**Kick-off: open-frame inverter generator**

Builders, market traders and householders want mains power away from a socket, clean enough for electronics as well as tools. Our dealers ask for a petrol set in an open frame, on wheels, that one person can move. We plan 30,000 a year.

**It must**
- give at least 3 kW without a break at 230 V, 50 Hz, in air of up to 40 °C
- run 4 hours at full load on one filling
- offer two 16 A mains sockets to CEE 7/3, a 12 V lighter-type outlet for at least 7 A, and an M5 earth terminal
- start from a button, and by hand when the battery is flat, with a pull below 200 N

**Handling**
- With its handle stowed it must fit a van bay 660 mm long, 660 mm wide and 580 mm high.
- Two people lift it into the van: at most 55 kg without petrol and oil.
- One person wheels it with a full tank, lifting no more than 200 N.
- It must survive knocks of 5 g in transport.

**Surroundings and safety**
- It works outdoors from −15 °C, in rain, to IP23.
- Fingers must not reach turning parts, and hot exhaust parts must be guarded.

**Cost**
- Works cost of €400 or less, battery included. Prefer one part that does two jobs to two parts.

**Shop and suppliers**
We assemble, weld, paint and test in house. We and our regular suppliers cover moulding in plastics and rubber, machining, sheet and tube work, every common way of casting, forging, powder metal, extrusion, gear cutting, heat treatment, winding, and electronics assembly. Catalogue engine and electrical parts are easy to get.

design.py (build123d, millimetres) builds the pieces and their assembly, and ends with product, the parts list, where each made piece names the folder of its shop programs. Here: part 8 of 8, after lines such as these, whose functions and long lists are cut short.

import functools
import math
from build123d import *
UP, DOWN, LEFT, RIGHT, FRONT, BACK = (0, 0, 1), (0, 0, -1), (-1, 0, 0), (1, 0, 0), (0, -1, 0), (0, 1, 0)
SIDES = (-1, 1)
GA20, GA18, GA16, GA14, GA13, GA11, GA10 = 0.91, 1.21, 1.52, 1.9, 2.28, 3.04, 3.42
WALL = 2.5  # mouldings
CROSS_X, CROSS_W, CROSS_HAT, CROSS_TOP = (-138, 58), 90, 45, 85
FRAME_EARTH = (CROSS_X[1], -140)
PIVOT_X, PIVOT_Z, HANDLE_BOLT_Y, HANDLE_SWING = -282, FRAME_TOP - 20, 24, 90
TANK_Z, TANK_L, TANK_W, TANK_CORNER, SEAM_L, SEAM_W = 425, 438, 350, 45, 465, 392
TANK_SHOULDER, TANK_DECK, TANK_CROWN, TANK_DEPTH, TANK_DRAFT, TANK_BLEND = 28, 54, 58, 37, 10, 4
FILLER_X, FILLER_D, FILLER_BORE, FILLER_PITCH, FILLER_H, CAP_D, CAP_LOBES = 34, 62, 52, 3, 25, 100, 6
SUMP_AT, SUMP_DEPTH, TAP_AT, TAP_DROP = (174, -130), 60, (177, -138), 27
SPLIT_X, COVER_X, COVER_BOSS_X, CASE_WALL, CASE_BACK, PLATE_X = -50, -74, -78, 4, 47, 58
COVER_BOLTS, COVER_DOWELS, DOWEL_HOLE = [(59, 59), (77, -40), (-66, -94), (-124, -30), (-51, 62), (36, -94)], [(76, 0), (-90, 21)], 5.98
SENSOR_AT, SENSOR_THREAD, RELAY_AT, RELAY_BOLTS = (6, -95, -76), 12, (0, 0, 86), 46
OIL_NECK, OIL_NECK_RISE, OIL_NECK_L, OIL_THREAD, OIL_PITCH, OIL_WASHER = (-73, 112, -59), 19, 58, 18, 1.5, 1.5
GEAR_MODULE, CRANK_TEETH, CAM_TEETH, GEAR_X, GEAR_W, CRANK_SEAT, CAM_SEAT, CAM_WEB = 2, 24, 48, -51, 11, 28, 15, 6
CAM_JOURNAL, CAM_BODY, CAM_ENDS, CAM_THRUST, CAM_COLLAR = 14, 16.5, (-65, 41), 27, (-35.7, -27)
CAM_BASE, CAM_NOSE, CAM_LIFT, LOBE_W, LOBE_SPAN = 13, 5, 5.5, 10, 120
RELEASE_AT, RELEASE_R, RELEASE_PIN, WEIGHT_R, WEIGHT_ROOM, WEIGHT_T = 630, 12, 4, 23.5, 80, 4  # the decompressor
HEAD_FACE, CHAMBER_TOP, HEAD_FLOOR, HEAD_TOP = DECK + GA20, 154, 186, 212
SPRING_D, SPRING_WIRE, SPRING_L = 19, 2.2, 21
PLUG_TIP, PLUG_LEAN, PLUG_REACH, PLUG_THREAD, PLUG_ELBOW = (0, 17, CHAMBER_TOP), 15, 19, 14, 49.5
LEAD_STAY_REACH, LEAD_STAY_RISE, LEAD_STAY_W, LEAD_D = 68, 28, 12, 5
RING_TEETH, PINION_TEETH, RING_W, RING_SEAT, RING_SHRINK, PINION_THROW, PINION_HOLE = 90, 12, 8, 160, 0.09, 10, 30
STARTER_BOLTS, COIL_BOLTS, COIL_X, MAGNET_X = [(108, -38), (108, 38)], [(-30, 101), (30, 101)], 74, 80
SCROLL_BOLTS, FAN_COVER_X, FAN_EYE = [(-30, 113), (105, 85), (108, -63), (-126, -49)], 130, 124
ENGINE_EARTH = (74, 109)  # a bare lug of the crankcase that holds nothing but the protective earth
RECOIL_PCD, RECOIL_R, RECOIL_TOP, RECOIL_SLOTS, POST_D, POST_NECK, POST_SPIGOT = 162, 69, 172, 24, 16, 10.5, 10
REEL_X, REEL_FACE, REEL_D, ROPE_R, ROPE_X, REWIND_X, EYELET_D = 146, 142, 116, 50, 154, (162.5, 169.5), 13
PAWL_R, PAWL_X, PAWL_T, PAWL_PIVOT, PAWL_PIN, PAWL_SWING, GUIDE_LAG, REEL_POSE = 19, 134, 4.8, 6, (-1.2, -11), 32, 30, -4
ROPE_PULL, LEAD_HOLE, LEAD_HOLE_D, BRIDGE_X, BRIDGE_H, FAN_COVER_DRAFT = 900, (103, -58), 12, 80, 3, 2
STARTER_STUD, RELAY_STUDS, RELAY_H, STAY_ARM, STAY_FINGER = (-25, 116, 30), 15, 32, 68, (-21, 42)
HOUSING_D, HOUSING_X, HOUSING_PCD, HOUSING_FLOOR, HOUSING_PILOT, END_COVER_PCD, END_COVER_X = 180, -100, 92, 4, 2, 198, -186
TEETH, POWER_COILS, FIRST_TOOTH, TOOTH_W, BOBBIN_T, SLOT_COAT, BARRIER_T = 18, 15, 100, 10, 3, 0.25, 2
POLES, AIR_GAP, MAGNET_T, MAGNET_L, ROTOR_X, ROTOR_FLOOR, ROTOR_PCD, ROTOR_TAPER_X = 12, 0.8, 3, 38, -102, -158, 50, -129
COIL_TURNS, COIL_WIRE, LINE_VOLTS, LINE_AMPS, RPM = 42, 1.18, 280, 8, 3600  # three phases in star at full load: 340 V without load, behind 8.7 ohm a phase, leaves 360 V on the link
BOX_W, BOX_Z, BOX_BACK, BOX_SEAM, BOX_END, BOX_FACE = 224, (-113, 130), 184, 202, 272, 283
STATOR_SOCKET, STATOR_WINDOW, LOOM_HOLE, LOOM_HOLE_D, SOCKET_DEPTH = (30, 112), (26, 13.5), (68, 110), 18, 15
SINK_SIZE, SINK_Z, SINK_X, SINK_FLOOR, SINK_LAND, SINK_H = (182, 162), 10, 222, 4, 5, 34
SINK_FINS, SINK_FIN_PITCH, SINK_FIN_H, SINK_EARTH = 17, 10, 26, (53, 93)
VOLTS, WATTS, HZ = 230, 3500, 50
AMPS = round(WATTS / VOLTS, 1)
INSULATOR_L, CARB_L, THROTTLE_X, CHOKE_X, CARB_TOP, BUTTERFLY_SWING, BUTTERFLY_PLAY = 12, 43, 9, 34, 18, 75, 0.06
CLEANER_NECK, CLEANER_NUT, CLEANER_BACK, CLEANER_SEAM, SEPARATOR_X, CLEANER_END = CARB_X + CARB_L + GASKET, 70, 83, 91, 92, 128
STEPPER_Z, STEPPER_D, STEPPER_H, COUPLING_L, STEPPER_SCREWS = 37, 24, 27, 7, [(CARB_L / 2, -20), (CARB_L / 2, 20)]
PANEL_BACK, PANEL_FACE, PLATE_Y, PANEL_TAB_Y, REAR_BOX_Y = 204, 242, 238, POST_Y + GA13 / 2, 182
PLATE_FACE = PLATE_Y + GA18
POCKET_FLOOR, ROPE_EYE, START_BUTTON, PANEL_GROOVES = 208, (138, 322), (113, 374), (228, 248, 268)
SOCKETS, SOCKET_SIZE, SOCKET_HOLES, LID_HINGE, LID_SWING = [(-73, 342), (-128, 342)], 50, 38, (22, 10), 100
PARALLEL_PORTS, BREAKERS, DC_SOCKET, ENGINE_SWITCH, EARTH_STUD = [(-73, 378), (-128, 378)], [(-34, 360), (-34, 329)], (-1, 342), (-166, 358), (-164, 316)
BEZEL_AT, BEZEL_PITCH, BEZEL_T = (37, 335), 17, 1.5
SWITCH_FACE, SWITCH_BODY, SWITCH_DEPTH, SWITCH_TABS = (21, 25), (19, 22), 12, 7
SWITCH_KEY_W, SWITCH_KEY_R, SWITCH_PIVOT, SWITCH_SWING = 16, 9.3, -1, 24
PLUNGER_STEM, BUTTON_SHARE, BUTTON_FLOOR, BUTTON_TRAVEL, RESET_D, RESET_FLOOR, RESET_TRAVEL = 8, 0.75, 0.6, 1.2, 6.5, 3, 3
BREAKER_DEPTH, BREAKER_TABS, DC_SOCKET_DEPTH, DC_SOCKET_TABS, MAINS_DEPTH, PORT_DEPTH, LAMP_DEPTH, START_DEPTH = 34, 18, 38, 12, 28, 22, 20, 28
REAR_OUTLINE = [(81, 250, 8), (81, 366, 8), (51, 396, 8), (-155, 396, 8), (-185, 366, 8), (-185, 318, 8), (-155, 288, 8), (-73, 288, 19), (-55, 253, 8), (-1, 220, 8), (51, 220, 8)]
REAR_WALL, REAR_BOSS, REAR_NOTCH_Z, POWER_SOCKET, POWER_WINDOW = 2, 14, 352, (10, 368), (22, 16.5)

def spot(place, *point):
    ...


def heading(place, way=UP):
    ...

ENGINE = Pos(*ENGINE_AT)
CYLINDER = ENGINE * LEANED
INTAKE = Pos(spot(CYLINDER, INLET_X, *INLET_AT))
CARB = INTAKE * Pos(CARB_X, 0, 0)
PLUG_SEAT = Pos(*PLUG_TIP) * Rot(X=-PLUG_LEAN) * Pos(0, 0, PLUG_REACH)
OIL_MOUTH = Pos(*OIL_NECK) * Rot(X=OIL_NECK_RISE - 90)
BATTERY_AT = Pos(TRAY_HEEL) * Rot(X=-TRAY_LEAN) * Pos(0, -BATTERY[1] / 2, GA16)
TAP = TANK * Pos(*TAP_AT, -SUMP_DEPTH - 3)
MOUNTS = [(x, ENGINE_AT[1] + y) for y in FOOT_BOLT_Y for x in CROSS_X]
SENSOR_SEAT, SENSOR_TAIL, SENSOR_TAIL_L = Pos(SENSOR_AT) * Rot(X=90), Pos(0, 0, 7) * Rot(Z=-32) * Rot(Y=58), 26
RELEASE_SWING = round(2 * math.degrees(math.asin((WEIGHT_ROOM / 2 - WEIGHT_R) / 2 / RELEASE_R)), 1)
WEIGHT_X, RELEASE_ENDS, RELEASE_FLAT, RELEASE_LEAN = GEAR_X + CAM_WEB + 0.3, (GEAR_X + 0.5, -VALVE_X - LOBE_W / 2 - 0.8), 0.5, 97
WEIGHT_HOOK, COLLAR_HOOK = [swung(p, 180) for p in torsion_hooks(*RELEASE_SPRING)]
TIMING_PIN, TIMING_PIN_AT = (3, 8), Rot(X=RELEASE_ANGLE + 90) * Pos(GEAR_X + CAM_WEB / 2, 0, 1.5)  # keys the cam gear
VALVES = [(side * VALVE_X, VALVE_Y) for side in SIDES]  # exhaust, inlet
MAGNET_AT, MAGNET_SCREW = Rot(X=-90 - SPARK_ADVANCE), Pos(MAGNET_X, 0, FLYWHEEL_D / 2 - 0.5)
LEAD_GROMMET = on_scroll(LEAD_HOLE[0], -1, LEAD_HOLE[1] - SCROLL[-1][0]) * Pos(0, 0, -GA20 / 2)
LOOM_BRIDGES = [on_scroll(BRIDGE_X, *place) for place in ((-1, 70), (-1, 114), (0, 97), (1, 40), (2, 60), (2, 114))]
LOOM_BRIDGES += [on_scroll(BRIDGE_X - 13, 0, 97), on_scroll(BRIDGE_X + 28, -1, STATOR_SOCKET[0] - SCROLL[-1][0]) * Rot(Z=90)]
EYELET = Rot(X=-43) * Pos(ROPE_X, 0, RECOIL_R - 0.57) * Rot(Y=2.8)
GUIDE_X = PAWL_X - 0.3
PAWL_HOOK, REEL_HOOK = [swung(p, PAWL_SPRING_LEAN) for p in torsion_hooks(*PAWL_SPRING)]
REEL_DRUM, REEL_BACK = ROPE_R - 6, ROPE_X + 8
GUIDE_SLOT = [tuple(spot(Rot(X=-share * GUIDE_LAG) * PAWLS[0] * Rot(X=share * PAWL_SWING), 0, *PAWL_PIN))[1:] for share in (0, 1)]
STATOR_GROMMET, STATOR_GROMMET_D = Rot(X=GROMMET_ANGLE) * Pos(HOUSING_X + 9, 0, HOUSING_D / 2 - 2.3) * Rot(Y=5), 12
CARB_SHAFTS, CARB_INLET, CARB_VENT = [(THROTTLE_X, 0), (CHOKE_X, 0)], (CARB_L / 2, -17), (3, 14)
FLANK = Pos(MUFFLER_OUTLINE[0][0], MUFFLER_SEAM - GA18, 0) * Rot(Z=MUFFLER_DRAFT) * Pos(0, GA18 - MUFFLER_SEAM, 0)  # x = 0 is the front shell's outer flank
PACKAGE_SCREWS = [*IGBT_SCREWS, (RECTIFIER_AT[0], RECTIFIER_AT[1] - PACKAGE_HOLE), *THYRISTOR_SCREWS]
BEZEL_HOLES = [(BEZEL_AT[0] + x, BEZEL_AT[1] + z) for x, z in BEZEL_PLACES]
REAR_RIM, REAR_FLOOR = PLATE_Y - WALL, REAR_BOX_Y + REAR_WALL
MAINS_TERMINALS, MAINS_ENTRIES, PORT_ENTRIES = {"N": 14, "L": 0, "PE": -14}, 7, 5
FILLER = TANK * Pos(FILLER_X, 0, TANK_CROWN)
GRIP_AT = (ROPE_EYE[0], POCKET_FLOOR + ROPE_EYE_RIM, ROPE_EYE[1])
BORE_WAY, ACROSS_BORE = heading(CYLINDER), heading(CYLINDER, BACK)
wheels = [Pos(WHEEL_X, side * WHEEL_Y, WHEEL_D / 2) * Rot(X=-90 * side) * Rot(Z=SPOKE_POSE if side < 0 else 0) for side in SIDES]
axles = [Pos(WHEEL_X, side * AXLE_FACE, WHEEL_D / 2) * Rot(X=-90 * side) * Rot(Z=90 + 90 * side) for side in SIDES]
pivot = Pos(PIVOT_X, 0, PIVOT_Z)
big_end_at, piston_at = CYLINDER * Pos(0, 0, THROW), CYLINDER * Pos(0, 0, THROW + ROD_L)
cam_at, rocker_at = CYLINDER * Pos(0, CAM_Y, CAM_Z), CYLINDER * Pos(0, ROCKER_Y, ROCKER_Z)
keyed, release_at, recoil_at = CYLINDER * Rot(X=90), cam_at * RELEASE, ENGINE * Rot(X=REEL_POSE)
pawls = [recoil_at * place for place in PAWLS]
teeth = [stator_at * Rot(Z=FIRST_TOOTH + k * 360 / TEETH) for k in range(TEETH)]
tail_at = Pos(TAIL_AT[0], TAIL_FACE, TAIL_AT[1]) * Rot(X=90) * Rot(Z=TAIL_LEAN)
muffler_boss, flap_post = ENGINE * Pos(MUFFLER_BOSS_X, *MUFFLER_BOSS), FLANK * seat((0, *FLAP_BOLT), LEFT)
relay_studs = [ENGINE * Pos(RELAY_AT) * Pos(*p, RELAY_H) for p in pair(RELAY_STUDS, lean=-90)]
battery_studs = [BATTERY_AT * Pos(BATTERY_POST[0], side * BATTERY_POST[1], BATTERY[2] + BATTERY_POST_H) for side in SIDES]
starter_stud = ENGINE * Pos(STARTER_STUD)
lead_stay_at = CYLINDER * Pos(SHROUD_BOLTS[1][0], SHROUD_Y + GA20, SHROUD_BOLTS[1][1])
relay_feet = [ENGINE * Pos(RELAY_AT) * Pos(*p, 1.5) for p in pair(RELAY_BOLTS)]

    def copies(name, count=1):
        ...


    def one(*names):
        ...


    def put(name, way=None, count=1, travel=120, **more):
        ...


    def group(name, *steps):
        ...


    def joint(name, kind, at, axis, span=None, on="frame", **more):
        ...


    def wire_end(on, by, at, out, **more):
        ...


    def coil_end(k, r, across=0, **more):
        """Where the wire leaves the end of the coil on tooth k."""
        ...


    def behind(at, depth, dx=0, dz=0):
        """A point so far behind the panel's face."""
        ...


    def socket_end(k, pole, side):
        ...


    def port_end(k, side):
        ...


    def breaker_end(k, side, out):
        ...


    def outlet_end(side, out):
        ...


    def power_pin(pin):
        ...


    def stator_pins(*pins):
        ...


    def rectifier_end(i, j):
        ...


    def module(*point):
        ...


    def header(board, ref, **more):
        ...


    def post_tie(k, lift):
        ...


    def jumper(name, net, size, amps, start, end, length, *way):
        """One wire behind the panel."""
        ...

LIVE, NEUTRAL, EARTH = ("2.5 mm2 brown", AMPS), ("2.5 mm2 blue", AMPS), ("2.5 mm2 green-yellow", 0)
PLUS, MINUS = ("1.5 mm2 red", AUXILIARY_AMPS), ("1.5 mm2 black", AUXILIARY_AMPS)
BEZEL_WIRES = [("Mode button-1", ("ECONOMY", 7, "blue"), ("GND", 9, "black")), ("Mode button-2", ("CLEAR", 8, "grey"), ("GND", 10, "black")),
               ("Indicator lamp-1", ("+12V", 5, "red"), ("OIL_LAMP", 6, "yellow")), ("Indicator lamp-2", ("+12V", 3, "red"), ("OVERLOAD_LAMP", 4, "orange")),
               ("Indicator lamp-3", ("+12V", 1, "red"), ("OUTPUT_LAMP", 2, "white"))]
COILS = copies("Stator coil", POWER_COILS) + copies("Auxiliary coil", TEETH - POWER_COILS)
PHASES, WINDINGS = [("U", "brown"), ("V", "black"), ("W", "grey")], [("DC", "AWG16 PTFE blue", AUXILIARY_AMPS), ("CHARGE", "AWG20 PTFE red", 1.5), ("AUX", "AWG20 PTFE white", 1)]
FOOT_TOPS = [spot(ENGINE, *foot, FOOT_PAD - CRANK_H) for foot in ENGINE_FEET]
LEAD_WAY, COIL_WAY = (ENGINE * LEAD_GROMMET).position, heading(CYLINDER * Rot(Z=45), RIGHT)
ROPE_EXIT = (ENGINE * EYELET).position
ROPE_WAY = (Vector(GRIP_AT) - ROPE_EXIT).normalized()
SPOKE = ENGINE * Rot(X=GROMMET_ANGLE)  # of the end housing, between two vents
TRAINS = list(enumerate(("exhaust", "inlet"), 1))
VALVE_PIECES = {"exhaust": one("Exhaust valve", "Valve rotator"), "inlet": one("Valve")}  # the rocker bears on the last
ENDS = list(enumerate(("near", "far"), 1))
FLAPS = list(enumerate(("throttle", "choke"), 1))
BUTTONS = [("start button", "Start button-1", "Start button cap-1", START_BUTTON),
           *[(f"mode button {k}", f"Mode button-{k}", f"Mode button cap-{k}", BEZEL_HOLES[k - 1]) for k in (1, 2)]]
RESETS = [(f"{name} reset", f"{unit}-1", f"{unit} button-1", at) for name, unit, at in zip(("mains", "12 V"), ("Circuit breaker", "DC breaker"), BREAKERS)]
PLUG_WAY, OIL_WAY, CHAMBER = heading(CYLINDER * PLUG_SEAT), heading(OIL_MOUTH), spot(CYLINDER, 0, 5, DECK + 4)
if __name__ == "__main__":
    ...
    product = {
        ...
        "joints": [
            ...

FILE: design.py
            joint("pawl guide", "hinge", spot(ENGINE, GUIDE_X, 0, 0), RIGHT, [0, GUIDE_LAG], "reel"),
            *[joint(f"pawl {k}", "hinge", pawl.position, RIGHT, [0, PAWL_SWING], "reel") for k, pawl in enumerate(pawls, 1)],
            *[joint(flap, "hinge", spot(CARB, *CARB_SHAFTS[k - 1], 0), UP, [0, BUTTERFLY_SWING]) for k, flap in FLAPS],
            *[joint(f"{end} wheel", "hinge", wheels[k - 1].position, BACK) for k, end in ENDS],
            joint("handle", "hinge", pivot.position, BACK, [0, HANDLE_SWING], holds_by="hand"),
            joint("fuel tap", "hinge", spot(TAP, 0, 0, -TAP_DROP), RIGHT, [0, 90], holds_by=one("Fuel tap", "Fuel tap lever")),
            joint("fuel cap", "screw", FILLER.position, UP, [0, 1620], pitch=FILLER_PITCH, comes_out=True),
            joint("dipstick", "screw", (ENGINE * OIL_MOUTH).position, OIL_WAY, [0, 2520], pitch=OIL_PITCH, comes_out=True),
            *[joint(f"socket lid {k}", "hinge", (x, PLATE_FACE + LID_HINGE[1], z + LID_HINGE[0]), RIGHT, [0, LID_SWING], holds_by="hand")  # the socket's own spring shuts it
              for k, (x, z) in enumerate(SOCKETS, 1)],
            # The rocker snaps over, a breaker's latch holds its button in until it trips, and the buttons spring back: each unit has its own spring inside
            joint("engine switch", "hinge", (ENGINE_SWITCH[0], PLATE_FACE + SWITCH_PIVOT, ENGINE_SWITCH[1]), LEFT, [0, SWITCH_SWING], holds_by=one("Engine switch", "Engine switch rocker")),
            *[joint(name, "slide", (x, PLATE_FACE, z), FRONT, [0, BUTTON_TRAVEL], holds_by="hand") for name, fixed, moving, (x, z) in BUTTONS],
            *[joint(name, "slide", (x, PLATE_FACE, z), BACK, [0, RESET_TRAVEL], holds_by=[fixed, moving]) for name, fixed, moving, (x, z) in RESETS],
        ],
        "loops": [
            {"between": ["rod", "piston"], "at": piston_at.position, "axis": RIGHT},
            *[{"between": ["pawl guide", f"pawl {k}"], "type": "slot", "at": spot(pawl, -1, *PAWL_PIN), "axis": RIGHT,
               "along": heading(pawl, Vector(0, *GUIDE_SLOT[1]) - Vector(0, *GUIDE_SLOT[0])).normalized()} for k, pawl in enumerate(pawls, 1)],
        ],
        "couples": [
            {"follows": "camshaft", "drive": "crank", "ratio": CRANK_TEETH / CAM_TEETH, "between": one("Cam gear", "Crank gear")},
            {"follows": "reel", "drive": "rope", "ratio": math.degrees(1 / ROPE_R), "cable": True},
        ],
        "followers": [follower for k, side in TRAINS for follower in (
            {"joint": f"{side} lifter", "between": [f"Lifter-{k}", "Camshaft-1", *(one("Release pin") if side == "exhaust" else [])], "toward": -1},
            {"joint": f"{side} push rod", "between": [f"Push rod-{k}", f"Lifter-{k}"], "toward": -1},
            {"joint": f"{side} rocker", "between": [f"Adjusting screw-{k}", f"Push rod-{k}"], "toward": -1},
            {"joint": f"{side} valve", "between": [VALVE_PIECES[side][-1], f"Rocker-{k}"], "toward": -1})],
        "stops": [
            {"joint": "handle", "at": 0, "between": one("Handle buffer", "Handle saddle")},
            {"joint": "handle", "at": HANDLE_SWING, "between": one("Handle stop", "Handle bracket")},
            {"joint": "rope", "at": 0, "between": one("Starter grip", "Fascia eyelet")},
            *[{"joint": "pawl guide", "at": angle, "between": one("Pawl guide", "Pawl")} for angle in (0, GUIDE_LAG)],
            *[{"joint": "pinion", "at": throw, "between": one("Starter pinion", "Starter shaft")} for throw in (0, PINION_THROW)],
            *[{"joint": "decompressor", "at": angle, "between": one("Release weight", stop)} for angle, stop in ((0, "Camshaft"), (RELEASE_SWING, "Cam gear"))],
            *[{"joint": "engine switch", "at": angle, "between": one("Engine switch rocker", "Engine switch")} for angle in (0, SWITCH_SWING)],
            *[{"joint": name, "at": end, "between": [moving, fixed]} for units, travel in ((BUTTONS, BUTTON_TRAVEL), (RESETS, RESET_TRAVEL)) for name, fixed, moving, at in units for end in (0, travel)],
        ],
        "springs": [
            *[{"copy": f"Valve spring-{k}", "from": ["frame", spot(CYLINDER, *VALVES[k - 1], HEAD_FLOOR)],
               "to": [f"{side} valve", spot(CYLINDER, *VALVES[k - 1], HEAD_FLOOR + SPRING_L)]} for k, side in TRAINS],
            {"copy": "Rewind spring-1", "from": ["frame", spot(recoil_at, sum(REWIND_X) / 2, POST_D / 2, 0)], "to": ["reel", spot(recoil_at, sum(REWIND_X) / 2, REEL_DRUM - 1, 0)]},
            {"copy": "Drag spring-1", "from": ["frame", spot(ENGINE, REEL_FACE, 0, 0)], "to": ["pawl guide", spot(ENGINE, GUIDE_X, 0, 0)]},
            *[{"copy": f"Pawl spring-{k}", "from": ["reel", spot(pawl, REEL_FACE - PAWL_X + 1.5, *REEL_HOOK)], "to": [f"pawl {k}", spot(pawl, PAWL_T - 1.5, *PAWL_HOOK)]}
              for k, pawl in enumerate(pawls, 1)],
            {"copy": "Release spring-1", "from": ["camshaft", spot(release_at, CAM_COLLAR[0] + 1.8, *COLLAR_HOOK)], "to": ["decompressor", spot(release_at, WEIGHT_X + WEIGHT_T - 1.9, *WEIGHT_HOOK)]},
        ],
        "rolls": {"along": RIGHT, "wheels": [[f"{end} wheel", f"Tyre-{k}"] for k, end in ENDS]},
        "drives": [
            {"joint": "piston", "by": one("Cylinder liner", "Piston"), "rated": 2800, "peak": 15000, "speed": 10900, "brake": False},  # gas at 7.3 bar mean: 13 N m, 4.9 kW at 3,600 rpm
            {"joint": "starter", "by": one("Starter motor", "Starter shaft"), "rated": 0.95, "peak": 2.5, "speed": 18000, "brake": False},
            *[{"joint": flap, "by": [f"Stepper motor-{k}", f"Stepper shaft-{k}"], "rated": 0.03, "peak": 0.04, "speed": 150, "brake": False} for k, flap in FLAPS],
        ],
        "tools": [{"on": "Tank bottom-1", "at": [0, 0, TANK_Z - TANK_DEPTH], "payload_kg": 8.2}],
        "fills": [{"in": "Heat sink-1", "of": "polyurethane potting", "litres": 0.45}, {"in": "Crankcase-1", "of": "mineral oil", "litres": 0.6}],
        "cables": [{"d": 4, "finish": "white plastic", "through": [["reel", spot(ENGINE, ROPE_X, 0, ROPE_R), BACK], ["frame", ROPE_EXIT, ROPE_WAY], ["rope", GRIP_AT, ROPE_WAY]]}],
        # Supplies and loads
        #   Stator, 3 x 280 V 8 A at 360 Hz, five coils in series to a phase: the inverter board's half-controlled bridge by the stator leads.
        #   Auxiliary coils, 16 V each: the 12 V outlet (8 A), the battery's charger (1.5 A) and the inverter's controller (1 A), by the same leads.
        #   Inverter, 230 V 15.2 A at 50 Hz: the 16 A breaker, both mains sockets and the parallel ports.
        #   Battery, 12 V 7 Ah: the starter motor (60 A for seconds) by the battery leads, the relay and the starter lead; the control board behind a 7.5 A fuse.
        #   Control board, 12 V behind its own 5 A fuse: throttle and choke steppers, relay coil, oil switch and ignition stop by the engine loom; lamps, buttons and engine switch.
        #   12 V 8 A outlet: the DC socket behind its breaker.
        #   Magneto, 15 kV: the spark plug by the ignition lead, returning through the engine.
        "harnesses": [
            {"name": "Engine earth", "after": "Carrier nut-4",
             "ends": {"engine": wire_end("Engine bolt-2", "ring M8", FOOT_TOPS[1], FRONT, row=UP), "frame": wire_end("Frame earth bolt-1", "ring M6", (*FRAME_EARTH, CROSS_TOP), LEFT, row=UP)},
             "runs": [["engine", 130, (4, -128, 140), (-3, -130, 115), (15, -135, 92), "frame"]],
             "wires": [["PE", "engine.1", "frame.1", "2.5 mm2 green-yellow"]]},
            {"name": "Ignition lead", "after": "Fan cover bolt-4",
             "ends": {"coil": wire_end("Ignition coil-1", "lead", spot(CYLINDER, COIL_X + 16, 6, 104), COIL_WAY), "cap": wire_end("Plug cap-1", "screw", spot(CYLINDER * PLUG_SEAT, 26, 0, PLUG_ELBOW), RIGHT)},
             "holds": {"grommet": {"by": "Lead grommet-1", "at": LEAD_WAY, "along": heading(LEAD_GROMMET)},
                       "stay": {"tie": "Lead stay-1", "at": spot(lead_stay_at, LEAD_STAY_REACH, GA16 + LEAD_D / 2 + 0.3, LEAD_STAY_RISE), "along": BORE_WAY}},
             "runs": [["coil", 68, "grommet", 83, (54, -68, 370), "stay", 105, (28, -155, 376), "cap"]],
             "cables": [{"kind": "silicone ignition cable 20 kV", "d": LEAD_D, "from": "coil", "to": "cap", "amps": 0.05}]},
            *[{"name": f"Coil link {k + 1}", "after": COILS[-1], "ends": {"finish": coil_end(k, 46, 1), "start": coil_end(k + 3, 56, -1)},
               "runs": [{"via": ["finish", 58, spot(teeth[k + 1], 49, 0, 31.5), spot(teeth[k + 2], 52.5, 0, 31.5), "start"], "dressed": True}],
               "wires": [[f"{PHASES[k % 3][0]}{k // 3 + 1}", "finish.1", "start.1", "AWG16 PTFE white", LINE_AMPS]]} for k in range(POWER_COILS - 3)],
            {"name": "Star point", "after": COILS[-1],
             "ends": {**{phase: coil_end(k, 56 + 3 * k, -1) for k, (phase, colour) in enumerate(PHASES)}, "star": {"by": "splice", "at": spot(teeth[0], 55, -14, 33.5), "along": heading(teeth[0], BACK)}},
             "runs": [[phase, length, "star"] for (phase, colour), length in zip(PHASES, (17, 38, 64))],
             "wires": [["STAR", f"{phase}.1", "star.1", "AWG16 PTFE white", LINE_AMPS] for phase, colour in PHASES]},
            {"name": "Stator leads", "after": "Stator bolt-3",
             "ends": {**{phase: coil_end(k, r) for k, ((phase, colour), r) in enumerate(zip(PHASES, (61, 61, 50)), POWER_COILS - 3)},
                      **{name: coil_end(k, 56, row=heading(teeth[k], BACK), pitch=2.5) for k, (name, size, amps) in enumerate(WINDINGS, POWER_COILS)},
                      "inverter": wire_end("Stator socket-1", "Mini-Fit 2x5", spot(ENGINE, BOX_BACK - 2, *STATOR_SOCKET), LEFT, row=BACK, after="Inverter bolt-3", fitted_in_place=True)},
             "holds": {"fork": {"tie": "End housing-1", "at": spot(SPOKE, COVER_BOSS_X - HOUSING_FLOOR - 4.2, 0, 68), "along": heading(SPOKE)},
                       "grommet": {"by": "Stator grommet-1", "at": (ENGINE * STATOR_GROMMET).position, "along": heading(STATOR_GROMMET)},
                       "stay": {"tie": "Loom stay-1", "at": spot(relay_feet[1], 0, STAY_ARM, GA16 + 3.8), "along": RIGHT},
                       "tie": {"tie": f"Loom bridge-{len(LOOM_BRIDGES)}", "at": spot(ENGINE * LOOM_BRIDGES[-1], 0, 0, BRIDGE_H + 4.7), "along": RIGHT}},
             "runs": [*[[name, length, "fork"] for (name, *wire), length in zip(PHASES + WINDINGS, (57, 39, 25, 29, 50, 80))],
                      {"via": ["fork", 22, "grommet", 135, spot(ENGINE * STATOR_GROMMET, 0, 0, 18), (-122, 114, 320), (-92, 88, 337), "stay", 150, (-25, 82, 342), (10, 62, 358), (38, 48, 360), "tie", 72, "inverter"], "cover": "sleeve"}],
             "wires": [*[[phase, f"{phase}.1", f"inverter.{2 * k + 1}", f"AWG16 PTFE 600 V {colour}", LINE_AMPS] for k, (phase, colour) in enumerate(PHASES)],
                       *[[f"{name}_{end}", f"{name}.{end}", f"inverter.{pins[end - 1]}", size, amps] for (name, size, amps), pins in zip(WINDINGS, ((6, 7), (9, 10), (2, 4))) for end in (1, 2)]]},
            # The three heavy leads state their steady amps. They are sized for cranking: 60 A for 10 s warms them by 2 K, and 160 A at breakaway loses 0.2 V in them.
            # The battery's minus is bonded to the engine, so its net is PE
            {"name": "Battery positive", "after": "Battery strap-1",
             "ends": {"battery": wire_end("Battery-1", "ring M6", battery_studs[0].position, LEFT, row=heading(BATTERY_AT)), "relay": wire_end("Starter relay-1", "ring M6", relay_studs[1].position, BACK, row=UP),
                      "fuse": wire_end("Fuse holder-1", "lead", spot(relay_feet[0], 1, 42, 8), BACK)},
             "holds": {"side": {"tie": f"Loom bridge-{len(LOOM_BRIDGES) - 1}", "at": spot(ENGINE * LOOM_BRIDGES[-2], 0, 0, BRIDGE_H + 4.3), "along": UP}},
             "runs": [["battery", 100, (38, 164, 190), (25, 152, 212), "side", 215, (20, 143, 290), (-10, 122, 335), (-35, 85, 362), "relay"], ["relay", 75, (-36, 62, 356), (-24, 72, 344), "fuse"]],
             "wires": [["BATTERY", "battery.1", "relay.1", "10 mm2 red", 5], ["BATTERY", "relay.1", "fuse.1", "AWG16 red", 4]]},
            {"name": "Battery negative", "after": "Battery strap-1",
             "ends": {"battery": wire_end("Battery-1", "ring M6", battery_studs[1].position, LEFT, row=heading(BATTERY_AT)), "engine": wire_end("Engine bolt-4", "ring M8", FOOT_TOPS[3], BACK, row=UP)},
             "runs": [["battery", 145, (25, 198, 178), (-2, 160, 160), "engine"]],
             "wires": [["PE", "battery.1", "engine.1", "10 mm2 black", 2]]},
            {"name": "Starter lead", "after": "Relay bolt-2",
             "ends": {"relay": wire_end("Starter relay-1", "ring M6", relay_studs[0].position, LEFT, row=UP), "motor": wire_end("Starter motor-1", "ring M6", starter_stud.position, LEFT, row=UP)},
             "holds": {"stay": {"tie": "Loom stay-1", "at": spot(relay_feet[1], *STAY_FINGER, GA16 + 3.3), "along": BACK}},
             "runs": [["relay", 80, (-80, 18, 354), "stay", 115, (-98, 110, 305), "motor"]],
             "wires": [["CRANK", "relay.1", "motor.1", "10 mm2 red", 2]]},
            {"name": "Engine loom", "after": "Air cleaner clip-2",
             "ends": {"panel": header("Control", "J1", after="@panel"), "fuse": wire_end("Fuse holder-1", "lead", spot(relay_feet[0], 7, 34, 8), RIGHT),
                      "earth": wire_end("Fan cover bolt-1", "ring M6", spot(ENGINE, PLATE_X + GA20, *SCROLL_BOLTS[0]), UP, row=RIGHT),
                      "oil": wire_end("Oil level sensor-1", "lead", spot(ENGINE * SENSOR_SEAT * SENSOR_TAIL, 0, 0, SENSOR_TAIL_L), heading(SENSOR_SEAT * SENSOR_TAIL)),
                      "coil": wire_end("Ignition coil-1", "lead", spot(CYLINDER, COIL_X + 16, 10, 98), COIL_WAY),
                      "relay": wire_end("Starter relay-1", "lead", spot(ENGINE * Pos(RELAY_AT), 14, 0, 24), RIGHT, row=BACK, pitch=2),
                      **{flap: wire_end(f"Stepper motor-{k}", "lead", spot(CARB, CARB_SHAFTS[k - 1][0], 13.5, STEPPER_Z + 6), BACK, row=RIGHT, pitch=1.6) for k, flap in FLAPS}},
             "holds": {**{name: {"tie": f"Loom bridge-{k}", "at": spot(ENGINE * place, 0, 0, BRIDGE_H + lift), "along": heading(place, BACK)}
                          for k, (name, lift, place) in enumerate(zip(("top front", "top rear", "side", "flank", "under", "chin"), (4.5, 4.5, 2.7, 2.7, 2.7, 2.7), LOOM_BRIDGES), 1)},
                       "post": post_tie(0, 5), "rear fork": {"at": (28, 134, 314), "along": (2, -1, 1)}, "front fork": {"at": (66, -100, 358), "along": FRONT}},
             "runs": [*[{"via": via, "cover": "sleeve"} for via in (
                          ["panel", 19, "post", 32, "rear fork"],
                          ["rear fork", 75, "side", 70, "flank", 122, (38, 88, 147), (38, 50, 135), "under", 56,
                           "chin", 134, (38, -48, 128), (38, -60, 133.5), (38, -66, 141), (36, -75, 147), (22, -104, 150), (2, -110, 154), "oil"],
                          ["rear fork", 120, (38, 95, 348), "top rear", 46, "top front", 105, (52, -50, 358), "front fork"])],
                      ["top rear", 85, (10, 15, 360), "relay"], ["top front", 110, LEAD_WAY + (0, 2.5, 0), "coil"],
                      ["top rear", 75, (25, 26, 358), (5, 44, 358), "fuse"], ["top front", 60, (34, -24, 364), (24, -20, 378), "earth"],
                      *[["front fork", length, spot(CARB, CARB_SHAFTS[k - 1][0], 26, STEPPER_Z + 7), flap] for length, (k, flap) in zip((72, 64), FLAPS)]],

             "wires": [*[[f"{flap.upper()}_{phase}" if phase else "+12V", f"panel.{5 * (k - 1) + pin}", f"{flap}.{pin}", f"AWG{26 if phase else 22} {colour}", 0.15] for k, flap in FLAPS
                         for pin, (phase, colour) in enumerate(((None, "red"), ("A", "black"), ("B", "brown"), ("C", "blue"), ("D", "grey")), 1)],
                       ["LOW_OIL", "panel.11", "oil.1", "AWG20 yellow", 0.1], ["STOP", "panel.16", "coil.1", "AWG20 black", 0.5],
                       ["START", "panel.14", "relay.1", "AWG20 white", 3], ["GND", "panel.13", "relay.2", "AWG20 black", 3],
                       ["BATTERY", "panel.15", "fuse.1", "AWG18 red", 4], ["GND>PE", "panel.12", "earth.1", "AWG18 black", 4]]},
            {"name": "Phase tails", "after": "@choke 2",
             "ends": {"socket": stator_pins(1, 2, 3, 4, 5), "rectifier": header("Inverter", "J1", out=RIGHT), "supply": header("Inverter", "J3", out=RIGHT)},
             "holds": {"fork": {"at": module(-5, 78, 42), "along": FRONT}},
             "runs": [{"via": ["socket", 92, module(28, 90, 10), module(20, 85, 38), "fork"], "cover": "sleeve"}, ["fork", 76, module(-36, 58, 42), "rectifier"], ["fork", 120, module(-12, 40, 40), module(-19, -6, 38), "supply"]],
             "wires": [*[[phase, f"socket.{2 * k + 1}", f"rectifier.{k + 1}", f"AWG16 PTFE 600 V {colour}", LINE_AMPS] for k, (phase, colour) in enumerate(PHASES)],
                       *[[f"AUX_{k}", f"socket.{2 * k}", f"supply.{k}", *WINDINGS[2][1:]] for k in (1, 2)]]},
            *[{"name": f"Rectifier tail {k}", "after": "Heat sink screw-4", "ends": {"socket": stator_pins(5 + k), "rectifier": rectifier_end(side, side)},
               "runs": [{"via": ["socket", length, *[module(*p) for p in way], "rectifier"], "dressed": True}], "wires": [[f"DC_{k}", f"socket.{5 + k}", "rectifier.1", *WINDINGS[0][1:]]]}
              for k, side, length, way in ((1, -1, 98, [(16, 99, 10), (12, 98, 38), (-8, 95, 43)]), (2, 1, 84, [(20, 106, 10), (17, 106, 41), (4, 106, 42)]))],
            {"name": "Inverter loom", "after": "@choke 2",
             "ends": {"output": header("Inverter", "J2", out=RIGHT), "link": header("Inverter", "J4", out=RIGHT), "charge": stator_pins(9, 10),
                      "plus": rectifier_end(1, -1), "minus": rectifier_end(-1, 1),
                      "sink": wire_end("Sink earth screw-1", "ring M5", module(*SINK_EARTH, SINK_FLOOR), (0, -1, 0), row=RIGHT, after="Sink earth screw-1"),
                      "engine": wire_end("Engine earth bolt-1", "ring M6", spot(ENGINE, PLATE_X, *ENGINE_EARTH), BACK, row=RIGHT, after="Inverter bolt-3"),
                      "power": wire_end("Power socket-1", "Mega-Fit 2x3", (POWER_SOCKET[0], REAR_BOX_Y - 2, POWER_SOCKET[1]), FRONT, row=RIGHT, after="@panel", fitted_in_place=True),
                      "control": header("Control", "J2", after="@panel", fitted_in_place=True)},
             "holds": {"inner fork": {"at": spot(ENGINE, SINK_X + 14, *LOOM_HOLE), "along": LEFT},
                       "grommet": {"by": "Inverter grommet-1", "at": spot(ENGINE, BOX_BACK + WALL / 2, *LOOM_HOLE), "along": LEFT, "after": "Heat sink screw-4"},
                       "outer fork": {"at": (70, 104, 362), "along": (-4, 1, 0)}, "control post": post_tie(1, 2.5), "power post": post_tie(2, 5)},
             "runs": [{"via": ["output", 90, module(71, 62, 44), module(69, 88, 46), "inner fork"], "cover": "sleeve"},
                      ["link", 82, module(38, 76, 41), module(58, 92, 38), "inner fork"],
                      ["charge", 90, module(40, 108, 10), module(52, 108, 30), "inner fork"], ["plus", 100, module(16, 93, 48), module(50, 98, 46), "inner fork"],
                      ["minus", 115, module(-4, 103, 49), module(50, 103, 44), "inner fork"], ["sink", 104, module(22, 95, 20), module(44, 99, 38), "inner fork"],
                      {"via": ["inner fork", 50, "grommet", 80, "outer fork"], "cover": "sleeve"},
                      {"via": ["outer fork", 90, (28, 108, 366), "power post", 24, "power"], "cover": "sleeve"},
                      {"via": ["outer fork", 100, (54, 122, 345), (48, 134, 312), "control post", 21, "control"], "cover": "sleeve"},
                      ["outer fork", 85, (45, 122, 356), (26, 126, 354), "engine"]],
             "wires": [["L", "output.1", "power.1", "2.5 mm2 silicone brown", AMPS], ["N", "output.2", "power.2", "2.5 mm2 silicone blue", AMPS],
                       ["PE", "engine.1", "power.3", *EARTH], ["PE", "sink.1", "engine.1", *EARTH],
                       ["DC+", "plus.1", "power.4", *PLUS], ["DC-", "minus.1", "power.5", *MINUS],
                       *[[net, f"link.{pin}", f"control.{pin}", f"AWG24 PTFE 600 V {colour}", 0.01] for pin, (net, colour) in enumerate((("REPLY", "white"), ("+5V", "red"), ("SEND", "yellow")), 1)],
                       *[[f"CHARGE_{k}", f"charge.{8 + k}", f"control.{3 + k}", *WINDINGS[1][1:]] for k in (1, 2)]]},
            jumper("Live feed", "L", *LIVE, power_pin(1), port_end(1, 1), 106, (-4, 219, 376), (-32, 212, 382), (-58, 200, 381)),
            jumper("Breaker feed", "L", *LIVE, port_end(1, -1), breaker_end(0, 1, LEFT), 43, (-62, 200, 371)),
            jumper("Socket feed", "L_FUSED", *LIVE, breaker_end(0, -1, LEFT), socket_end(1, "L", 1), 39, (-58, 196, 345)),
            jumper("Neutral feed", "N", *NEUTRAL, power_pin(2), port_end(2, 1), 166, (-2, 217, 379), (-32, 212, 388), (-73, 200, 388), (-114, 200, 383)),
            jumper("Socket neutral", "N", *NEUTRAL, port_end(2, -1), socket_end(2, "N", -1), 45, (-128, 194, 374), (-131, 194, 357)),
            jumper("Earth feed", "PE", *EARTH, power_pin(3), socket_end(1, "PE", 1), 162, (25, 214, 366), (27, 208, 338), (8, 191, 328), (-34, 190, 329), (-57, 193, 328)),
            *[jumper(f"Socket link {pole}", net, *size, socket_end(1, pole, -1), socket_end(2, pole, 1), 65, *[(x, 195, SOCKETS[0][1] + MAINS_TERMINALS[pole]) for x in (-88, -113)])
              for pole, net, size in (("L", "L_FUSED", LIVE), ("N", "N", NEUTRAL), ("PE", "PE", EARTH))],
            jumper("Panel earth", "PE", *EARTH, socket_end(2, "PE", -1), wire_end("Earth stud-1", "ring M5", behind(EARTH_STUD, GA18), (1, 0, -1), row=FRONT), 80,
                   (-132, 195, 315), (-134, 212, 300), (-142, 232, 299)),
            jumper("Outlet feed", "DC+", *PLUS, power_pin(4), breaker_end(1, 1, RIGHT), 70, (0, 218, 364), (-16, 217, 359), (-17, 202, 345)),
            jumper("Outlet plus", "DC_FUSED", *PLUS, breaker_end(1, -1, RIGHT), outlet_end(-1, LEFT), 30),
            jumper("Outlet minus", "DC-", *MINUS, power_pin(5), outlet_end(1, RIGHT), 57, (11, 214, 364), (19, 214, 352), (21, 196, 349)),
            {"name": "Bezel leads", "after": "Start button nut-1",
             "ends": {"board": header("Control", "J3"), **{copy: wire_end(copy, "lead", behind(at, LAMP_DEPTH - BEZEL_T), FRONT, row=RIGHT, pitch=3) for (copy, *leads), at in zip(BEZEL_WIRES, BEZEL_HOLES)}},
             "holds": {"fork": {"at": (50, 214, 287), "along": UP}},
             "runs": [{"via": ["board", 85, (30, 228, 254), (48, 226, 264), "fork"], "cover": "ties"},
                      *[["fork", 32 + 18 * k, (48, 208 - k, z - 6), copy] for k, ((copy, *leads), (x, z)) in enumerate(zip(BEZEL_WIRES, BEZEL_HOLES))]],
             "wires": [[net, f"board.{pin}", f"{copy}.{k}", f"AWG{22 if net == '+12V' else 24} {colour}", 0.02] for copy, *leads in BEZEL_WIRES for k, (net, pin, colour) in enumerate(leads, 1)]},
            # Its hold on the rear box is a self-adhesive tie mount
            {"name": "Start button lead", "after": "Start button nut-1",
             "ends": {"board": header("Control", "J4"), "button": wire_end("Start button-1", "lead", (START_BUTTON[0], PANEL_FACE - START_DEPTH, START_BUTTON[1]), FRONT, row=UP, pitch=3)},
             "holds": {"wall": {"by": "glue", "on": "Rear box-1", "at": (REAR_OUTLINE[0][0] - REAR_WALL - 2.5, 226, 300), "along": DOWN}},
             "runs": [{"via": ["button", 125, (103, 200, 368), (93, 214, 358), (80, REAR_RIM - 9, REAR_NOTCH_Z), (68, 226, 335), "wall", 85, (66, 230, 260), "board"], "cover": "sleeve"}],
             "wires": [[net, f"board.{pin}", f"button.{pin}", f"AWG{22 if net == '+12V' else 24} {colour}", 0.02]
                       for pin, (net, colour) in enumerate((("GND", "black"), ("BUTTON", "blue"), ("+12V", "red"), ("READY_LAMP", "white")), 1)]},
            {"name": "Engine switch lead", "after": "Start button nut-1",
             "ends": {"board": header("Control", "J5"), "switch": wire_end("Engine switch-1", "spade 4.8", behind(ENGINE_SWITCH, SWITCH_DEPTH + 5), FRONT, row=RIGHT, pitch=SWITCH_TABS)},
             "runs": [{"via": ["switch", 260, (-166, 194, 344), (-150, 189, 303), (-70, 189, 298), (-35, 222, 275), "board"], "cover": "sleeve"}],
             "wires": [["STOP", "board.1", "switch.1", "AWG22 black", 0.5], ["GND", "board.2", "switch.2", "AWG22 white", 0.5]]},
        ],
        "order": [
            # A bolt or nut that takes a ring lug stands here before its lead, and is tightened with the lead on
            # The welded frame
            put("Frame hoop"), put("Handle hoop", LEFT), put("Crush sleeve", UP, 2), put("Crossmember", DOWN, 2), put("Inverter bearer", DOWN), put("Mount seat", UP, 4), put("Battery tray", UP), put("Axle bracket", UP, 2),
            put("End rail-1", RIGHT), put("End rail-2", LEFT), put("Side rail", FRONT), put("Hose tab", BACK), put("Rail weld nut", DOWN, 4),
            put("Inverter bracket", UP, 2), put("Inverter stay", LEFT), put("Inverter weld nut", LEFT, 3),
            put("Panel tab", BACK, 4), put("Tab weld nut", FRONT, 4), put("Strap loop", None, 2, path=[(0, 0, -20), (60, 0, 0)]),
            put("Earth weld nut", DOWN), put("Frame earth bolt", UP), put("Engine mount", UP, 4), put("Seat nut", None, 4, path=[(0, 0, -10.5), (50, 0, 0)]),
            group("engine",
                  put("Cylinder liner"), put("Crankcase", -BORE_WAY), put("Oil seal-2", RIGHT), put("Cover dowel", LEFT, 2), put("Head dowel", BORE_WAY, 2),
                  group("crank", put("Crankshaft"), {"put": ["Main bearing outer ring-2", "Main bearing inner ring-2"], "from": RIGHT, "travel": 120}),
                  put("@crank", LEFT, travel=200),
                  group("piston", put("Piston"), put("Oil ring", BORE_WAY), put("Compression ring-2", BORE_WAY), put("Compression ring-1", BORE_WAY), put("Connecting rod", -BORE_WAY), put("Rod dowel", -BORE_WAY, 2),
                        put("Piston pin", RIGHT), put("Piston circlip-1", LEFT), put("Piston circlip-2", RIGHT)),
                  put("@piston", BORE_WAY, travel=160),
                  put("Rod cap", path=[BORE_WAY * -75.5, (-200, 0, 0)]),
                  put("Rod bolt-1", path=[BORE_WAY * -40, (0, 26.5, -59), (-150, 0, 0)]), put("Rod bolt-2", path=[BORE_WAY * -88, (-150, 0, 0)]),
                  put("Gear key", path=[BORE_WAY * 10, (-160, 0, 0)]), put("Crank gear", LEFT, travel=160), put("Lifter", None, 2, path=[BORE_WAY * -34, (-120, 0, 0)]),
                  group("camshaft", put("Camshaft"), put("Timing pin", heading(cam_at * TIMING_PIN_AT)),
                        group("decompressor", put("Release pin"), put("Release weight", LEFT), put("Release spring", RIGHT)), put("@decompressor", LEFT), put("Cam gear", LEFT)),
                  put("@camshaft", LEFT),
                  {"put": ["Main bearing outer ring-1", "Main bearing inner ring-1"], "from": LEFT, "travel": 160},
                  put("Crankcase gasket", LEFT, travel=160), put("Crankcase cover", LEFT, travel=160), put("Cover bolt", LEFT, len(COVER_BOLTS)), put("Oil seal-1", LEFT),
                  put("Drain bolt", BACK), put("Oil level sensor", FRONT),
                  group("head", put("Cylinder head"), put("Valve seat", -BORE_WAY, 2), put("Valve guide", BORE_WAY, 2), put("Exhaust valve", -BORE_WAY), put("Valve", -BORE_WAY), put("Stem seal", BORE_WAY, 2),
                        put("Valve spring", BORE_WAY, 2), put("Spring retainer", BORE_WAY, 2),
                        *[put(f"Valve collet-{k + half}", path=[ACROSS_BORE * way, BORE_WAY * 60], aside={f"Spring retainer-{k}": BORE_WAY * -5}) for k in (1, 2) for half, way in ((0, 2), (2, -2))]),
                  put("Head gasket", BORE_WAY), put("Gallery seal", BORE_WAY), put("@head", BORE_WAY), put("Head bolt", BORE_WAY, 4), put("Valve rotator", BORE_WAY), put("Guide plate", BORE_WAY),
                  group("holder", put("Rocker holder"), put("Rocker shaft", RIGHT)), put("@holder", BORE_WAY), put("Holder bolt", BORE_WAY, 2), put("Push rod", BORE_WAY, 2, 160),
                  *[put(f"Rocker-{k}", path=[(side * 12, 0, 0), BORE_WAY * 60]) for k, side in enumerate(SIDES, 1)],
                  put("Rocker clip", BORE_WAY, 2), put("Adjusting screw", BORE_WAY, 2), put("Adjuster nut", BORE_WAY, 2), put("Valve cover gasket", BORE_WAY),
                  group("valve cover", put("Valve cover"), put("Breather baffle", -BORE_WAY), put("Breather spigot", RIGHT), put("Breather valve", RIGHT)),
                  put("@valve cover", BORE_WAY), put("Valve cover bolt", BORE_WAY, 4),
                  put("Spark plug", PLUG_WAY), put("Plug cap", PLUG_WAY),
                  put("Engine carrier", DOWN, 2), put("Engine nut-1", FRONT), put("Engine nut-2", FRONT), put("Engine nut-3", BACK), put("Engine nut-4", BACK), put("Engine washer", DOWN, 4), put("Engine bolt", DOWN, 4),
                  group("shroud", put("Cylinder shroud"), put("Cowl weld nut-1", LEFT), put("Hood weld nut", -BORE_WAY)), put("@shroud", path=[BORE_WAY * 5, ACROSS_BORE * 120]),
                  put("Lead stay", ACROSS_BORE), put("Shroud bolt", ACROSS_BORE, 2),
                  group("air guide", put("Air guide"), put("Cowl weld nut-2", LEFT)), put("@air guide", path=[ACROSS_BORE * -30, BORE_WAY * 150]), put("Air guide bolt", -ACROSS_BORE, travel=30),
                  put("Head hood", BORE_WAY, travel=120), put("Hood collar-1", -ACROSS_BORE, travel=30), put("Hood bolt-1", -ACROSS_BORE, travel=30), put("Hood collar-2", BORE_WAY), put("Hood bolt-2", BORE_WAY),
                  *[put(f"Woodruff key-{k}", path=[BORE_WAY * 10, (side * 80, 0, 0)]) for k, side in enumerate(SIDES, 1)],
                  group("flywheel", put("Flywheel"), put("Ring gear", LEFT), put("Ignition magnet", RIGHT), put("Magnet screw", heading(keyed * MAGNET_AT))), put("@flywheel", RIGHT),
                  put("Flywheel fan", RIGHT), put("Starter cup", RIGHT), put("Shaft nut-2", RIGHT), put("Ignition coil", RIGHT), put("Coil bolt", RIGHT, 2),
                  {"put": one("Starter motor", "Starter shaft", "Starter pinion"), "from": LEFT, "travel": 200}, put("Starter bolt", None, 2, path=[(-25, 0, 0), (0, 80, 0)]),
                  group("dipstick", put("Dipstick"), put("Dipstick seal", -OIL_WAY)), put("@dipstick", OIL_WAY),
                  put("Starter relay", UP), put("Fuse holder", UP), put("Loom stay", UP), put("Relay bolt", UP, 2), put("Terminal nut", UP, 3),
                  group("fan cover", put("Fan cover"), put("Fan cover weld nut", LEFT, 4), *[put(f"Loom bridge-{k}", heading(place)) for k, place in enumerate(LOOM_BRIDGES, 1)]),
                  put("@fan cover", RIGHT), put("Lead grommet", UP), put("Fan cover bolt", RIGHT, 4), put("Engine earth bolt", RIGHT),
                  put("Head cowl", RIGHT), put("Cowl collar", RIGHT, 2), put("Cowl bolt", RIGHT, 2),
                  put("End housing", LEFT), put("Housing bolt", LEFT, 4), put("Stator grommet", heading(STATOR_GROMMET)),
                  group("stator", put("Stator core"), put("Stator insulator-1", RIGHT), put("Stator insulator-2", LEFT),
                        {"put": COILS, "in_place": "wound"}, put("Coil barrier", LEFT, TEETH)),
                  put("@stator", LEFT), put("Stator bolt", LEFT, 3),
                  group("rotor", put("Rotor cup"), put("Rotor magnet", RIGHT, POLES), put("Rotor hub", RIGHT), put("Alternator fan", LEFT), put("Fan collar", LEFT, 4), put("Rotor bolt", LEFT, 4)),
                  put("@rotor", LEFT), put("Shaft nut-1", LEFT), put("Alternator cover", LEFT), put("Alternator cover bolt", LEFT, 3),
                  put("Exhaust stud", LEFT, 2), put("Exhaust gasket-1", LEFT), put("Exhaust shield", LEFT), put("Exhaust gasket-2", LEFT),
                  put("Carburettor stud", RIGHT, 2), put("Port gasket", RIGHT), put("Carburettor insulator", RIGHT), put("Intake gasket-1", RIGHT),
                  group("carburettor", {"put": [*one("Carburettor", "Float bowl", "Idle screw", "Float", "Float needle", "Choke lever"), *copies("Butterfly", 2)]}, put("Stepper bracket", UP),
                        *[{"put": [f"Stepper motor-{k}", f"Stepper shaft-{k}"], "from": UP, "travel": 60} for k in (1, 2)], put("Stepper cover", UP), put("Stepper screw", UP, 2)),
                  put("@carburettor", RIGHT), put("Intake gasket-2", RIGHT), put("Air cleaner base", RIGHT), put("Air cleaner collar", RIGHT, 2), put("Carburettor nut", RIGHT, 2),
                  put("Air cleaner seal", RIGHT), put("Air cleaner separator", RIGHT), put("Air filter element", RIGHT), put("Air cleaner cover", RIGHT), put("Air cleaner clip-1", UP), put("Air cleaner clip-2", DOWN)),
            put("@engine", path=[(0, 0, 25), (25, 45, 0), (0, 0, 400)]), put("Mount shield", path=[(0, 0, 10.5), (0, -200, 0)]),
            *[put(f"Carrier nut-{k}", path=[(0, 0, 10.5), (0, math.copysign(200, y), 0)]) for k, (x, y) in enumerate(MOUNTS, 1)],
            group("muffler", put("Muffler front shell"), put("Muffler baffle", BACK), put("Tail pipe", FRONT), put("Muffler back shell", BACK), put("Tail flange", FRONT),
                  put("Exhaust pipe", RIGHT), put("Exhaust flange", RIGHT), put("Guard post", FRONT, 2), put("Muffler bracket", BACK),
                  {"put": copies("Guard post", 4)[2:], "from": BACK, "travel": 60}, put("Guard post-5", heading(flap_post)),
                  put("Heat shield", heading(FLANK, BACK)), put("Heat shield bolt", BACK, 2), put("Heat shield bolt-3", heading(flap_post)),
                  put("Spark arrester", FRONT), put("Arrester plate", FRONT), put("Arrester screw", FRONT, 2), put("Muffler guard", FRONT), put("Pipe cover", FRONT), put("Guard bolt", FRONT, 2)),
            put("@muffler", LEFT, travel=200), put("Exhaust nut-1", path=[(-11.5, 0, 0), (0, 0, 25), (0, 45, 0), (0, 0, 150)]),
            put("Exhaust nut-2", path=[(-11.5, 0, 0), (0, 0, -60), (0, -120, 0)]), put("Muffler bolt", LEFT, travel=150),
            group("recoil", put("Recoil housing"), put("Post plate", RIGHT), put("Recoil post", LEFT), put("Rope eyelet", path=[heading(EYELET) * -8, (-80, 0, 0)]),
                  put("Rewind spring", LEFT), put("Recoil reel", LEFT), put("Pawl spring", LEFT, 2), put("Pawl", LEFT, 2), put("Drag spring", LEFT), put("Pawl guide", LEFT), put("Recoil centre bolt", LEFT)),
            put("@recoil", RIGHT, travel=200), put("Recoil bolt", RIGHT, 4),
            # On the bench: the board takes its tails and loom while its underside is free, and the module is potted and cured lying on its fins before it goes into the base
            group("inverter base", put("Inverter base"), put("Stator socket", LEFT), put("Inverter grommet", LEFT), put("Duct seal", LEFT), put("Duct collar", RIGHT, 3),
                  group("inverter", put("Heat sink"), put("Thermal pad", RIGHT), put("Bridge transistor", RIGHT, 4), put("Thyristor pad", RIGHT), put("Thyristor", RIGHT, 3),
                        put("Main rectifier", RIGHT), put("Semiconductor screw", RIGHT, len(PACKAGE_SCREWS)),
                        group("power board", put("Inverter board"), *[step for k in (1, 2) for step in (
                            group(f"choke {k}", put(f"Choke core-{k}"), put(f"Choke winding-{k}", in_place="wound")), put(f"@choke {k}", RIGHT))]),
                        put("@power board", RIGHT), put("Inverter board screw", RIGHT, 4), put("DC rectifier", RIGHT), put("DC rectifier screw", RIGHT), put("Sink earth screw", RIGHT)),
                  put("@inverter", RIGHT), put("Heat sink screw", RIGHT, 4)),
            put("@inverter base", RIGHT, travel=200), put("Inverter bolt", RIGHT, 3), put("Inverter cover", RIGHT), put("Inverter cover screw", RIGHT, 4),
            put("Battery", path=[heading(BATTERY_AT) * 17.5, heading(BATTERY_AT, FRONT) * 3, (220, 0, 0)]), put("Battery strap", in_place="tied"),  # the strap is stretched over its hooks
            {"put": copies("Terminal nut", 5)[3:], "from": heading(BATTERY_AT), "travel": 200}, put("Terminal boot", UP, 3), put("Terminal boot-4", heading(BATTERY_AT), travel=200),
            group("panel", put("Panel plate"), *[{"put": [f"Mains socket-{k}", f"Socket lid-{k}"], "from": BACK, "travel": 60} for k in (1, 2)], put("Socket screw", BACK, 8),
                  put("Parallel port", BACK, 2), put("Parallel port nut", FRONT, 2), *[{"put": [fixed, moving], "from": FRONT, "travel": 60} for name, fixed, moving, at in RESETS], put("Breaker nut", BACK, 2),
                  put("DC socket", BACK), put("DC socket nut", FRONT), put("DC socket cap", BACK), {"put": one("Engine switch", "Engine switch rocker"), "from": BACK, "travel": 60},
                  put("Bezel", BACK), put("Indicator lamp", BACK, 3), *[{"put": [fixed, moving], "from": BACK, "travel": 60} for name, fixed, moving, at in BUTTONS[1:]], put("Bezel nut", FRONT, 5), put("Earth stud", FRONT), put("Earth nut", BACK),
                  put("Earth washer-1", BACK), put("Earth washer-2", BACK), put("Earth lead nut", BACK),
                  put("Fascia", FRONT), put("Fascia eyelet", BACK), {"put": one("Start button", "Start button cap"), "from": BACK, "travel": 60}, put("Start button nut", FRONT),
                  group("rear box", put("Rear box"), put("Power socket", FRONT), put("Control board", BACK), put("Control board screw", BACK, 4)), put("@rear box", FRONT), put("Plate screw", BACK, 5)),
            put("@panel", BACK), put("Fascia collar", BACK, 4), put("Fascia bolt", BACK, 4), put("Starter grip", BACK), put("Grip cap", BACK),
            group("tank", put("Tank top"), put("Filler neck", UP), put("Tank bottom", DOWN), put("Tank bung", DOWN), put("Vent grommet", UP), put("Vent valve", UP), put("Tap seal", DOWN),
                  {"put": one("Fuel tap", "Fuel tap bowl", "Fuel tap lever"), "from": DOWN, "travel": 60}, put("Tank cushion", UP, 4),
                  {"put": copies("Tank cushion", 8)[4:], "from": DOWN, "travel": 60}, put("Tank collar", UP, 4)),
            put("@tank", UP, travel=220), put("Tank washer", UP, 4), put("Tank bolt", UP, 4), put("Fuel strainer", UP),
            group("fuel cap", put("Fuel cap"), put("Cap seal", DOWN)), put("@fuel cap", UP),
            put("Hose clip", FRONT), put("Hose clip screw", FRONT),
            *[put(name, in_place="threaded") for name in ("Fuel hose", "Breather hose", "Vent hose", "Bowl vent hose")], put("Hose clamp", None, 2, along="Fuel hose-1"),
            # The wheel kit
            group("leg", put("Leg"), put("Foot", DOWN, 2), put("Foot sleeve", DOWN, 2), put("Foot bolt", DOWN, 2), put("Foot nut", UP, 2)),
            put("@leg", DOWN), put("Leg bolt", None, 2, path=[(0, 0, 20), (-150, 0, 0)]), put("Leg nut", DOWN, 2),
            *[step for (k, end), way in zip(ENDS, (FRONT, BACK)) for step in (
                group(f"{end} wheel", put(f"Wheel hub-{k}"), put(f"Tyre-{k}", way)),
                put(f"@{end} wheel", way), put(f"Axle pin-{k}", way), put(f"R-clip-{k}", heading(axles[k - 1], LEFT), travel=30), put(f"Hub cap-{k}", way))],
            group("hinge", put("Handle saddle"), put("Handle bracket", LEFT)), put("@hinge", LEFT), put("Handle bolt", UP, 2), put("Handle nut", None, 2, path=[(0, 0, -22), (-60, 0, 0)]),
            group("handle", put("Handle"), put("Handle stop", LEFT), put("Handle grip", DOWN), put("Handle buffer", RIGHT), put("Pivot sleeve", FRONT)), put("@handle", LEFT), put("Pivot bolt", FRONT), put("Pivot nut", BACK),
        ],
        "show": [
            {"move": {"fuel tap": 90, "engine switch": SWITCH_SWING, "handle": HANDLE_SWING}, "seconds": 0.6},
            {"move": {"roll": -150}, "seconds": 0.7},
            {"move": {"handle": 0, "fuel tap": 0, "engine switch": 0, "choke": BUTTERFLY_SWING, "pawl guide": GUIDE_LAG}, "seconds": 0.6},
            {"move": {"rope": round(math.radians(540) * ROPE_R, 1), "crank": 540}, "seconds": 1},
            {"move": {"pawl guide": 0, "start button": BUTTON_TRAVEL, "pinion": PINION_THROW}, "seconds": 0.2},
            {"move": {"rope": 0, "crank": 900, "starter": 360 * RING_TEETH / PINION_TEETH, "socket lid 1": LID_SWING, "socket lid 2": LID_SWING}, "seconds": 1, "steady": True},
            {"move": {"start button": 0, "pinion": 0, "choke": 0, "decompressor": RELEASE_SWING}, "seconds": 0.2},
            {"move": {"throttle": 40, "crank": 2880}, "seconds": 2, "steady": True},
        ],
        "spec": {"grams": 43900, "size": [598, 598, 527], "volts": VOLTS, "amps": AMPS, "hz": HZ, "watts": WATTS, "ka": 0.045, "watts_lost": 430, "cooling": "AF", "ip": "IP23",  # dry: no petrol or oil
                 "use": "outdoor", "celsius": [-15, 40], "rpm": RPM,
                 "loads": [{"joint": "handle", "newtons": 250}, {"joint": "crank", "newton_metres": 13}], "hot": {"Muffler front shell-1": 400, "Exhaust pipe-1": 550},
                 "mates": [["Mains socket-1", "CEE 7/3"], ["Mains socket-2", "CEE 7/3"], ["Earth stud-1", "M5"]],
                 "flows": [{"of": "air", "in": spot(INTAKE, CLEANER_BACK, 0, 0), "out": CHAMBER, "open": {"inlet valve": CAM_LIFT}, "shut": {"inlet valve": 0}},
                           {"of": "exhaust gas", "in": CHAMBER, "out": spot(tail_at, 0, 0, -2), "open": {"exhaust valve": CAM_LIFT}, "shut": {"exhaust valve": 0}},
                           {"of": "petrol", "in": spot(TAP, 0, 0, 5), "out": spot(CARB, CARB_L / 2, 0, -12), "open": {"fuel tap": 0}, "shut": {"fuel tap": 90}}]},
    }
